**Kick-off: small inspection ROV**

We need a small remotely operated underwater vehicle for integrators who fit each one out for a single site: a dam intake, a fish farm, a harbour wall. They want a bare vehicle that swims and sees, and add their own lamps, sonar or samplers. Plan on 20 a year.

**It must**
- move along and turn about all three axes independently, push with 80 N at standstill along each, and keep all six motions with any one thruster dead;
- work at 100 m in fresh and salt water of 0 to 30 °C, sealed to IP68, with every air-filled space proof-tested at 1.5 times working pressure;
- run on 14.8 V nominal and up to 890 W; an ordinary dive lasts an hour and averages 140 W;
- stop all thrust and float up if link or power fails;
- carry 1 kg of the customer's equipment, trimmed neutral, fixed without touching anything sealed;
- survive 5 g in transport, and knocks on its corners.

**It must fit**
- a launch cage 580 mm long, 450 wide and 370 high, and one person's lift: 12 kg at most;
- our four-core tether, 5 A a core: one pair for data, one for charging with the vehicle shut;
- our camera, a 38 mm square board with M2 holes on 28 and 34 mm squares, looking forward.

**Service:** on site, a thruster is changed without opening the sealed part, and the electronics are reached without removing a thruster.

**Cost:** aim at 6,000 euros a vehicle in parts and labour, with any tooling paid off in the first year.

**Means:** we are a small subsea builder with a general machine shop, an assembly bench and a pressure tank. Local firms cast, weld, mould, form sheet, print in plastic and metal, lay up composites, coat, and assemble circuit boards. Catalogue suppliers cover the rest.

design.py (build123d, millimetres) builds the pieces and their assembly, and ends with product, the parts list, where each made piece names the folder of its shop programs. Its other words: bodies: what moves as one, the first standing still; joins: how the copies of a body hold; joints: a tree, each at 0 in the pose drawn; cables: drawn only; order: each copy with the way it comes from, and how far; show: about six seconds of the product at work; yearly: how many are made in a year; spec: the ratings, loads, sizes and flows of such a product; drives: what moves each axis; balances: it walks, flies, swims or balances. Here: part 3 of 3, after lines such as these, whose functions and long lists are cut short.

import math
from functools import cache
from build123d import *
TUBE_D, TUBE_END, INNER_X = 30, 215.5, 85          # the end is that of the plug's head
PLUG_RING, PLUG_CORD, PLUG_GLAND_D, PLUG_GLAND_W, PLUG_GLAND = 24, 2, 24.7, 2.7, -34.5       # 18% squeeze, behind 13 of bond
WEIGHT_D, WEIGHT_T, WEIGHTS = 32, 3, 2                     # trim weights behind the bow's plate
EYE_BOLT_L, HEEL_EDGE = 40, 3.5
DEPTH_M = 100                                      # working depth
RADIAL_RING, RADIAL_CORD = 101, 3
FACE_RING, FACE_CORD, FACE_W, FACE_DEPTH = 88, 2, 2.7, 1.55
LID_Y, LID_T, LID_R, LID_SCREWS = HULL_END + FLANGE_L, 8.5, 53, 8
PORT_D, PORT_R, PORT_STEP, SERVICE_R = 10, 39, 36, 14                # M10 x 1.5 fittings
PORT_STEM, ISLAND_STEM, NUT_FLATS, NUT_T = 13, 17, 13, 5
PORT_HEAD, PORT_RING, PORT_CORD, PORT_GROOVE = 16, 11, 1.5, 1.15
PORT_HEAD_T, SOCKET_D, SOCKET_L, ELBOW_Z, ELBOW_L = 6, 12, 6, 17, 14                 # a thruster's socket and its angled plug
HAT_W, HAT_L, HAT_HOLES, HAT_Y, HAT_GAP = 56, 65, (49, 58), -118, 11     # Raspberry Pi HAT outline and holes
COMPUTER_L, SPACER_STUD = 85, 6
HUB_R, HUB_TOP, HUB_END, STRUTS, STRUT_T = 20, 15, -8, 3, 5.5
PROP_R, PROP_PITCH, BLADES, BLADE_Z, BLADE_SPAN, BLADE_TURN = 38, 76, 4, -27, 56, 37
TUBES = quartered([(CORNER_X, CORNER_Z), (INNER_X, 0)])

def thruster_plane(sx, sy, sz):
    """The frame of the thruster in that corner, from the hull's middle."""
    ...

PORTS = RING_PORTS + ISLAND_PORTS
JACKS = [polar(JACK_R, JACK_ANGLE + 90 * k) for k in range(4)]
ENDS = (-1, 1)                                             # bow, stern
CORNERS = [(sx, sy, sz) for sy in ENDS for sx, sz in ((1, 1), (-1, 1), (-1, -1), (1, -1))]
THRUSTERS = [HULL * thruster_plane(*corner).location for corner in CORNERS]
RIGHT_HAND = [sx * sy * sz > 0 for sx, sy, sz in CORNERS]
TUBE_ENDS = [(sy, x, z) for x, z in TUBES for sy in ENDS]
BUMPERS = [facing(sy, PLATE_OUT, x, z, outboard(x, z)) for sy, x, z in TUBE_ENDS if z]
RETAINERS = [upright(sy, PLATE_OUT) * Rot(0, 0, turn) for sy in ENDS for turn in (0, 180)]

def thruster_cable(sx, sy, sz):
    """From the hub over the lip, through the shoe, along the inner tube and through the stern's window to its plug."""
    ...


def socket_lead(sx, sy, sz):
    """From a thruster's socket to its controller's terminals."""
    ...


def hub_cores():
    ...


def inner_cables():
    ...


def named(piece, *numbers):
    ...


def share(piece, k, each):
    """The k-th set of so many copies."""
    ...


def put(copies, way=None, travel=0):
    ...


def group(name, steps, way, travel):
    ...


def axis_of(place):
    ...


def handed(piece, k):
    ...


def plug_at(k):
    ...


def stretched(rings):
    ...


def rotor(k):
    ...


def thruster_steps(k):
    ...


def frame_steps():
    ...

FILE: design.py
def hull_steps():
    up, down, fore, aft = (0, 0, 1), (0, 0, -1), (0, -1, 0), (0, 1, 0)
    tray = [
        put("Tray-1"), put(share("Board standoff", 0, 4) + share("Computer standoff", 0, 4), down, 25), put(share("Power standoff", 0, 4), up, 10),
        put("Battery cushion-1", down, 20), put("Battery-1", down, 60),
        *group("front bulkhead", [put("Front bulkhead-1"), put(named("Tray insert", 1, 3), up, 8), put(named("Tray insert", 5, 6), fore, 8)], fore, 20),
        *group("cradle", [put("Battery cradle-1"), put(named("Tray insert", 2, 4), up, 8), put(share("Leak probe", 0, 2), aft, 8)], down, 60), put(share("Tray screw", 0, 4), up, 12),
        put(["Computer-1", "Modem-1"], up, 50), put(share("Board screw", 0, 4) + share("Computer spacer", 0, 4), up, 12),
        put("Control board-1", up, 35), put(share("Computer screw", 0, 4), up, 10),
        put("Power board-1", down, 55), put(share("Board screw", 1, 4), down, 12), put("Battery plug-1", aft, 15),
        *group("camera", [put("Camera carrier-1"), put(share("Camera insert", 0, 2), fore, 8), put("Camera-1", fore, 10), put(share("Camera screw", 0, 2), fore, 10),
                          put("Compass-1", aft, 8)], fore, 10),
        put(named("Tray screw", 9, 10), fore, 12)]
    fittings = ["Tether socket-1", *share("Thruster socket", 0, 8), "Switch-1", "Depth sensor-1", "Vent-1"]
    stern = [       # wired and tried on the bench, from the sockets to the camera
        put("End cap-1"), stretched(share("Radial ring", 1, 2)), put(share("Port ring", 0, len(PORTS)), aft, 5), put(fittings, aft, 45), put(share("Port nut", 0, len(PORTS)), fore, 50),
        put("Heat bridge-1", fore, 50), put(share("Bridge screw", 0, 2), fore, 55), put(share("Speed controller", 0, 4), up, 10), put(share("Speed controller", 1, 4), down, 10),
        *group("tray", tray, up, 110), put(share("Tray screw", 1, 4), up, 12)]
    bow = [put("Flange-1"), stretched(share("Radial ring", 0, 2)), put("Face ring-1", fore, 5), put("Dome-1", fore, 10), put("Dome ring-1", fore, 65), put(share("Lid screw", 0, LID_SCREWS), fore, 18)]
    steps = group("bow", bow, fore, 75) + group("stern", stern, aft, 470)
    retainers, bolts = named("Hull retainer", 1, 2) + named("Stern retainer", 1, 2), ["Retainer bolt-1", "Trim bolt-1", *named("Eye bolt", 1, 2)]
    sleeves = named("Retainer sleeve", 1, 2) + named("Eye sleeve", 1, 2)
    for k, at in enumerate(RETAINERS):
        out = axis_of(at)
        steps += [put(retainers[k], Plane(at).y_dir, 50), put(sleeves[k], -out, 40), put(bolts[k], out, 60),
                  *[put(weight, -out, 30) for weight in share("Trim weight", 0, WEIGHTS * (k == 1))], put(f"Lock nut-{2 * len(BUMPERS) + k + 1}", -out, 20)]
    return steps


def last_steps():
    aft = (0, 1, 0)
    return [{"put": share("Cable tie", 0, 2) + share("Bundle tie", 0, 2), "in_place": "tied"},
            put("Stern guard-1", aft, 50), put(share("Short sleeve", 1, len(JACKS)), aft, 60), put(share("Guard screw", 0, len(JACKS)), aft, 65)]


def joins():
    # Set screws, the ports' nuts and the screws of brackets, guard, propellers, noses, pads and shoes get threadlocker, which is not listed
    found = [[plug_at(k), f"Tube-{k // 2 + 1}", "glue"] for k in range(len(TUBE_ENDS))]
    for k, n in enumerate(range(1, len(CORNERS) + 1)):
        found += [[insert, f"Duct-{n}", "press"] for insert in share("Duct insert", k, 6)] + [[insert, handed("Bracket", k), "press"] for insert in share("Bracket insert", k, 2)]
        found += [[bush, f"Bearing tube-{n}", "press"] for bush in share("Bush", k, 2)]
        found += [[f"{a}-{n}", f"{b}-{n}", how] for a, b, how in (
            ("Stator", "Bearing tube", "glue"), ("Bearing tube", "Duct", "glue"), ("Phase board", "Stator", "solder"), ("Potting", "Duct", "glue"), ("Shaft", "Rotor disc", "press"),
            ("Magnet ring", "Rotor disc", "glue"), ("Tail cone", "Duct", "snap"))] + [[f"Speed controller-{n}", "Heat bridge-1", "glue"]]
    hosts = ["Front bulkhead-1", "Battery cradle-1"] * 2 + ["Front bulkhead-1"] * 2
    found += [[f"Tray insert-{k + 1}", host, "press"] for k, host in enumerate(hosts)] + [[insert, "Camera carrier-1", "press"] for insert in share("Camera insert", 0, 2)]
    return found + [[standoff, "Tray-1", "press"] for kind in ("Board", "Power", "Computer") for standoff in share(kind + " standoff", 0, 4)] + [
        *[[probe, "Battery cradle-1", "glue"] for probe in share("Leak probe", 0, 2)], ["Compass-1", "Camera carrier-1", "glue"], ["Battery cushion-1", "Tray-1", "glue"], ["Battery plug-1", "Battery-1", "press"],
        *[[f"{kind} tie-{k + 1}", f"Tube-{TUBES.index((sx * INNER_X, 0)) + 1}", "tie"] for kind in ("Cable", "Bundle") for k, sx in enumerate(ENDS)]]


def manoeuvre(force, moment, turns):
    shares = [(f := thruster_plane(*c)).z_dir.dot(Vector(force)) + f.origin.cross(f.z_dir).dot(Vector(moment)) for c in CORNERS]
    return [round(360 * turns * s / max(map(abs, shares))) * (1 if right else -1) for s, right in zip(shares, RIGHT_HAND)]


def show():
    angles, moves = [0] * len(CORNERS), []
    for force, moment in (((0, -1, 0), (0, 0, 0)), ((0, 0, -1), (0, 0, 0)), ((1, 0, 0), (0, 0, 0)), ((0, 0, 0), (0, 0, 1)), ((0, 0, 0), (0, 1, 0))):
        angles = [a + b for a, b in zip(angles, manoeuvre(force, moment, 2))]
        moves.append({"move": {f"T{k + 1}": a for k, a in enumerate(angles)}, "seconds": 1.3})
    return moves


def made(folder, material, finish):
    return {"folder": folder, "material": material, "finish": finish}


def bought(name, material, finish, grams, *threads):
    return {"bought": name, "material": material, "finish": finish, "grams": grams, **({"threads": list(threads)} if threads else {})}


def thread(male, d, pitch, z0, z1):
    return {"male": male, "d": d, "pitch": pitch, "from": [0, 0, z0], "to": [0, 0, z1]}


def stainless(name):
    return {"bought": name, "material": "stainless steel 316", "finish": "stainless steel"}


def nitrile(bore, cord):
    return {"bought": f"ORING {bore}x{cord}", "material": "rubber NBR", "finish": "black rubber"}


BLACK, GLOSS, BLUE, RED, ANODISED, ALUMINIUM = "#1b1a1a plastic", "#1b1a1a paint", "#2c5fa8 paint", "#b5362f plastic", "#242323 anodised aluminium", "aluminium 6061-T6"
MOTOR = "frameless outrunner motor 2818, 9 teeth, 12 magnets, epoxy coated, 16 V 24 A 390 W"
STEM, LONG_STEM = thread(True, PORT_D, 1.5, 0, -PORT_STEM), thread(True, PORT_D, 1.5, 0, -ISLAND_STEM)
LOCKING = (SOCKET_D, 1, PORT_HEAD_T + 0.5, PORT_HEAD_T + SOCKET_L)

product = {
    "name": "Eight-thruster underwater vehicle",
    "yearly": 20,
    "pieces": {
        "End plate": made("end_plate", "HDPE", BLACK),
        "Tube": bought("roll-wrapped carbon fibre tube 30 x 28 x 391, 0/90 twill, hoop modulus 50 GPa or more, cut and chamfered", "carbon fibre", "#4a4642 plastic", 55),
        "Tube plug": made("tube_plug", "ABS", BLACK),
        "Ballast plug": made("ballast_plug", "stainless steel 316", "stainless steel"),
        "Trim weight": made("trim_weight", "stainless steel 316", "stainless steel"),
        "Bumper": made("bumper", "PA12", RED),
        "Tube cap": made("tube_cap", "PA12", BLACK),
        "Hull retainer": made("hull_retainer", "PA12", BLACK),
        "Stern retainer": made("stern_retainer", "PA12", BLACK),
        "Stern guard": made("stern_guard", "PA12", BLACK),
        "Bracket sleeve": made("bracket_sleeve", "stainless steel 316", "stainless steel"),
        "Short sleeve": made("short_sleeve", "stainless steel 316", "stainless steel"),
        "Retainer sleeve": made("retainer_sleeve", ALUMINIUM, ANODISED),
        "Eye sleeve": made("eye_sleeve", ALUMINIUM, ANODISED),
        "Bracket right": made("bracket_right", "PA12", BLACK),
        "Bracket left": made("bracket_left", "PA12", BLACK),
        "Shoe": made("shoe", "acetal (POM)", BLACK),
        "Duct": made("duct", "PA12", GLOSS),
        "Nose cone": made("nose_cone", "PA12", BLUE),
        "Tail cone": made("tail_cone", "PA12", BLUE),
        "Propeller right": made("propeller_right", "PA12", GLOSS),
        "Propeller left": made("propeller_left", "PA12", GLOSS),
        "Bearing tube": made("bearing_tube", ALUMINIUM, "aluminium"),
        "Hub ring": made("hub_ring", ALUMINIUM, "aluminium"),
        "Bush": bought("flanged plastic plain bearing 5 x 7 x 5, water lubricated", "acetal (POM)", "grey plastic", 0.3),
        "Stator": bought(MOTOR, "copper", "#3b5f3a plastic", 62),
        "Magnet ring": bought(MOTOR, "mild steel S235", "dark grey paint", 48),
        "Rotor disc": made("rotor_disc", "stainless steel 316", "stainless steel"),
        "Shaft": made("shaft", "stainless steel 316", "stainless steel"),
        "Collar": made("collar", "stainless steel 316", "stainless steel"),
        "Phase board": made("phase_board", "FR4", "green plastic"),
        "Potting": bought("pourable polyurethane potting compound for underwater cable joints", "resin", BLACK, 16),
        "Hull tube": made("hull_tube", ALUMINIUM, "#413e3d anodised aluminium"),
        "Flange": made("flange", ALUMINIUM, ANODISED),
        "Dome": bought("acrylic dome port 86 x 4, polished", "acrylic", "clear", 80),
        "Dome ring": made("dome_ring", ALUMINIUM, ANODISED),
        "End cap": made("end_cap", ALUMINIUM, ANODISED),
        "Thruster socket": bought("underwater bulkhead socket M10 x 1.5 with flat, 3 contacts of 30 A, keyed to the flat, water-blocked, with 2 mm2 leads", ALUMINIUM, ANODISED, 9, STEM, thread(True, *LOCKING)),
        "Thruster plug": bought("underwater angled plug, 3 contacts of 30 A, keyed, with M12 x 1 locking sleeve, moulded to 6 mm cable", "TPU", "black rubber", 7, thread(False, *LOCKING)),
        "Tether socket": bought("wet-mateable bulkhead connector M10 x 1.5 with flat, 4 pins of 5 A: tether pair and charger", ALUMINIUM, ANODISED, 14, LONG_STEM),
        "Switch": bought("sealed bulkhead rotary power switch M10 x 1.5 with flat, 24 V 1 A, with detents and a round knob", ALUMINIUM, ANODISED, 15, LONG_STEM),
        "Depth sensor": bought("depth and temperature sensor 30 bar, I2C 3.3 V, M10 x 1.5 with flat", ALUMINIUM, ANODISED, 8, STEM),
        "Vent": bought("pressure relief valve 0.6 bar with vacuum test port, M10 x 1.5 with flat", ALUMINIUM, ANODISED, 9, STEM),
        "Port nut": bought("bulkhead lock nut M10 x 1.5, 13 across flats", ALUMINIUM, "aluminium", 1, thread(False, PORT_D, 1.5, 0, NUT_T)),
        "Tray": made("tray", "aluminium 5052-H32", "aluminium"),
        "Heat bridge": made("heat_bridge", ALUMINIUM, "aluminium"),
        "Front bulkhead": made("front_bulkhead", "PA12", BLACK),
        "Battery cradle": made("battery_cradle", "PA12", BLACK),
        "Cable tie": bought("cable tie 4.8 x 200, weatherproof", "PA6", BLACK, 1),
        "Bundle tie": bought("cable tie 4.8 x 200, weatherproof", "PA6", BLACK, 1),
        "Shoe tie": bought("cable tie 3.6 x 100, weatherproof", "PA6", BLACK, 0.2),
        "Eye bolt": bought("shoulder eye bolt M5 x 40", "stainless steel 316", "stainless steel", 15, thread(True, 5, 0.8, 0, -EYE_BOLT_L)),
        "Battery cushion": made("battery_cushion", "foam", "black foam"),
        "Camera carrier": made("camera_carrier", "PA12", BLACK),
        "Power board": made("power_board", "FR4", "green plastic"),
        "Control board": made("control_board", "FR4", "green plastic"),
        "Battery": bought("lithium-ion battery pack 4S3P 21700, 14.8 V 12.6 Ah 90 A, with balancing protection board, two thermistors (10k and 100k) and XT90 socket", "PVC", "#2f6fb5 plastic", 880),
        "Battery plug": bought("XT90 plug, 90 A, with sheath", "PA6", "yellow plastic", 10),
        "Speed controller": bought("reversible sensorless brushless speed controller module 7-26 V 30 A, with heat plate and screw terminals", "FR4", "#24508f plastic", 20),
        "Computer": bought("Raspberry Pi 4 single-board computer 5 V 6 W, with heat sink", "FR4", "#1f7a3d plastic", 50),
        "Modem": bought("two-wire Ethernet tether modem module 5 V 2 W", "FR4", "#1d4f91 plastic", 30),
        "Camera": bought("USB board camera 38 x 38, 1080p, M12 lens, 5 V 1 W", "FR4", "#26241f plastic", 17),
        "Leak probe": bought("self-adhesive leak sensor probe, two contacts under a sponge", "FR4", "white plastic", 1),
        "Compass": bought("three-axis magnetometer module, I2C 3.3 V, self-adhesive", "FR4", "#26241f plastic", 1),
        "Computer spacer": bought("hexagon spacer M2.5 x 11, male-female", "brass C360", "brass", 2, thread(True, 2.5, 0.45, 0, -SPACER_STUD), thread(False, 2.5, 0.45, HAT_GAP, HAT_GAP - 8)),
        "Radial ring": nitrile(RADIAL_RING, RADIAL_CORD), "Face ring": nitrile(FACE_RING, FACE_CORD), "Port ring": nitrile(PORT_RING, PORT_CORD), "Plug ring": nitrile(PLUG_RING, PLUG_CORD),
        "Bumper bolt": stainless("ISO4762 M5x50"), "Bumper screw": stainless("ISO4762 M5x25"), "Cap screw": stainless("ISO4762 M5x25"),
        "Retainer bolt": stainless("ISO4762 M5x35"), "Trim bolt": stainless("ISO4762 M5x50"), "Lock nut": stainless("ISO7040 M5"),
        "Bracket screw": stainless("ISO4762 M4x35"), "Short bracket screw": stainless("ISO4762 M4x30"), "Guard screw": stainless("ISO4762 M4x30"),
        "Shoe screw": stainless("ISO4762 M3x18"), "Pad screw": stainless("ISO4762 M3x10"), "Propeller screw": stainless("ISO4762 M3x8"),
        "Nose screw": stainless("ISO4762 M3x12"), "Set screw": stainless("ISO4026 M3x4"), "Shaft clip": stainless("DIN6799 4"), "Lid screw": stainless("ISO4762 M3x14"),
        "Bridge screw": stainless("ISO4762 M4x12"), "Tray screw": stainless("ISO4762 M3x8"), "Board screw": stainless("ISO4762 M3x6"),
        "Computer screw": stainless("ISO4762 M2.5x6"), "Camera screw": stainless("ISO4762 M2x6"),
        "Bracket insert": stainless("INSERT M4x7"), "Duct insert": stainless("INSERT M3x5"), "Tray insert": {"bought": "INSERT M3x5"}, "Camera insert": {"bought": "INSERT M2x4"},
        "Board standoff": {"bought": "STANDOFF M3x8"}, "Power standoff": {"bought": "STANDOFF M3x6"}, "Computer standoff": {"bought": "STANDOFF M2.5x8"},
    },
    "bodies": {"frame": ["End plate-2"], **{f"rotor {k + 1}": rotor(k) for k in range(len(CORNERS))}},
    "joins": joins(),
    "joints": [{"name": f"T{k + 1}", "type": "hinge", "on": "frame", "moves": f"rotor {k + 1}", "at": list((at * Pos(0, 0, BLADE_Z)).position),
                "axis": list(axis_of(at))} for k, at in enumerate(THRUSTERS)],
    # Direct drive at 0.02 N m an ampere: 0.5 N m turns the propeller at 3,500 rpm on 16 V, for 51 N of thrust in an open duct; the peak is the controller's 30 A.
    "drives": [{"joint": f"T{n}", "by": [f"Stator-{n}", f"Magnet ring-{n}"], "rated": 0.5, "peak": 0.6, "speed": 3500 * 6, "brake": False} for n in range(1, len(CORNERS) + 1)],
    "balances": True,       # it swims; the propellers turn behind grilles, and it is handled with the switch off
    # Rails:
    #   14.8 V, 60 A steady and 90 A for ten seconds: battery, XT90, shunt and three switching MOSFETs on the power board, then a 30 A fuse for each thruster.
    #     The computer holds measured volts times amperes to 890 W, refuses the bursts and shares the current out: two thrusters can give their 51 N steadily;
    #     all eight at 60 A give 22 N each; the grilles take about 8% of these,
    #   5 V, 3 A: converter on the bus, behind a fuse of its own, to the control board and its computer, the camera (USB) and the modem.
    #   3.3 V, 0.1 A: regulator on the control board, to the inertial unit, the compass, the depth sensor, the thermistor and the leak probe.
    #   16.8 V, 4 A in: a charger on the tether socket's second pair (thick red) reaches the pack through a fuse, a diode and the charge switch on the power board,
    #     with the hull shut and the main switch off. The charger feeds that switch's control, which lets current pass only while the pack's second thermistor (green)
    #     reads 2 to 44 C and the second leak probe (thin yellow) is dry.
    #   The XT90's two leads are about 190 and 220 long and lie in a loop under the power board, so that the plug is drawn with pack and board in place.
    # Motors T1 to T8, 24 A at full thrust: each has its own 30 A speed controller, fed by red and black 2.5 mm2 leads in screw terminals and commanded by a white
    #   pulse lead from the control board. A grey lead joins it to its socket in the end cap, and a black 3 x 1.3 mm2 cable, moulded to its plug, runs on to the hub,
    #   where three white cores reach the phase board. No brakes, encoders or fans.
    # Stop: the switch in the end cap (thin red and black leads) holds the MOSFETs' gates up from the battery, ahead of every fuse; opening it cuts all drives.
    #   Its round knob has detents and lies 9 deep in the guard's slot, where neither a wall nor the bridle reaches it.
    #   A watchdog on the control board stops the pulses half a second after the computer's last beat, and at once when the monitor finds more than 100 A.
    # Sensors: battery monitor (volts, amperes and charge; grey), pack thermistor (green), compass behind the camera, away from the pack (grey), depth (grey) and
    #   leak (thin yellow) to the control board; camera (black, USB) to the computer. From 50 C in the pack the computer lowers the current.
    # Heat: the controllers' 27 W pass through the bridge into the end cap and the water, with a rise of about 30 K.
    # Link: tether socket (yellow pair) to the modem, and on by Ethernet (blue) to the computer. The tether's bridle is made fast to the two eye bolts.
    "cables": [cable(*corner) for cable in (thruster_cable, socket_lead) for corner in CORNERS] + inner_cables() + hub_cores(),
    # The hull is wired and shut before the thrusters come; each is potted on the bench, and its plug goes through the stern's window to its socket.
    # For repair the guard, the eight plugs and the two eye bolts with their retainers come off; M4 x 40 screws in the end cap's ears then jack it off its rings,
    #   and it draws out with the tray. No thruster is disturbed, and all the rings can be seen and greased.
    "order": frame_steps() + hull_steps() + [step for k in range(len(CORNERS)) for step in thruster_steps(k)] + last_steps(),
    "show": show(),
    # Depth: 100 m, or 10 bar. The hull then bears 46 MPa in its flutes and 33 under its flats; it yields at 52 bar, and the carbon tubes buckle at 41.
    #   Each hull and each plugged tube is proved at 15 bar, and the tubes are weighed before and after. The computer warns the pilot at 90 m, and gives no thrust downward past 100.
    # Trim: with its cables it weighs 10.72 kg and displaces 10.79 litres, so that it rises slowly in fresh water. It floats level, the centre of mass 5 mm under
    #   that of buoyancy; the trim bolt takes up to five weights, and for the sea 250 g more go into the plates' lower 8 mm holes.
    "spec": {"size": [392, 519.5, 328], "grams": 10000, "volts": 14.8, "watts": 890, "ip": 68, "depth_m": DEPTH_M,
             "loads": [{"on": f"Duct-{k + 1}", "newtons": 51, "way": list(axis_of(at)), "at": list((at * Pos(0, 0, HUB_END)).position)} for k, at in enumerate(THRUSTERS[:2])]},
}
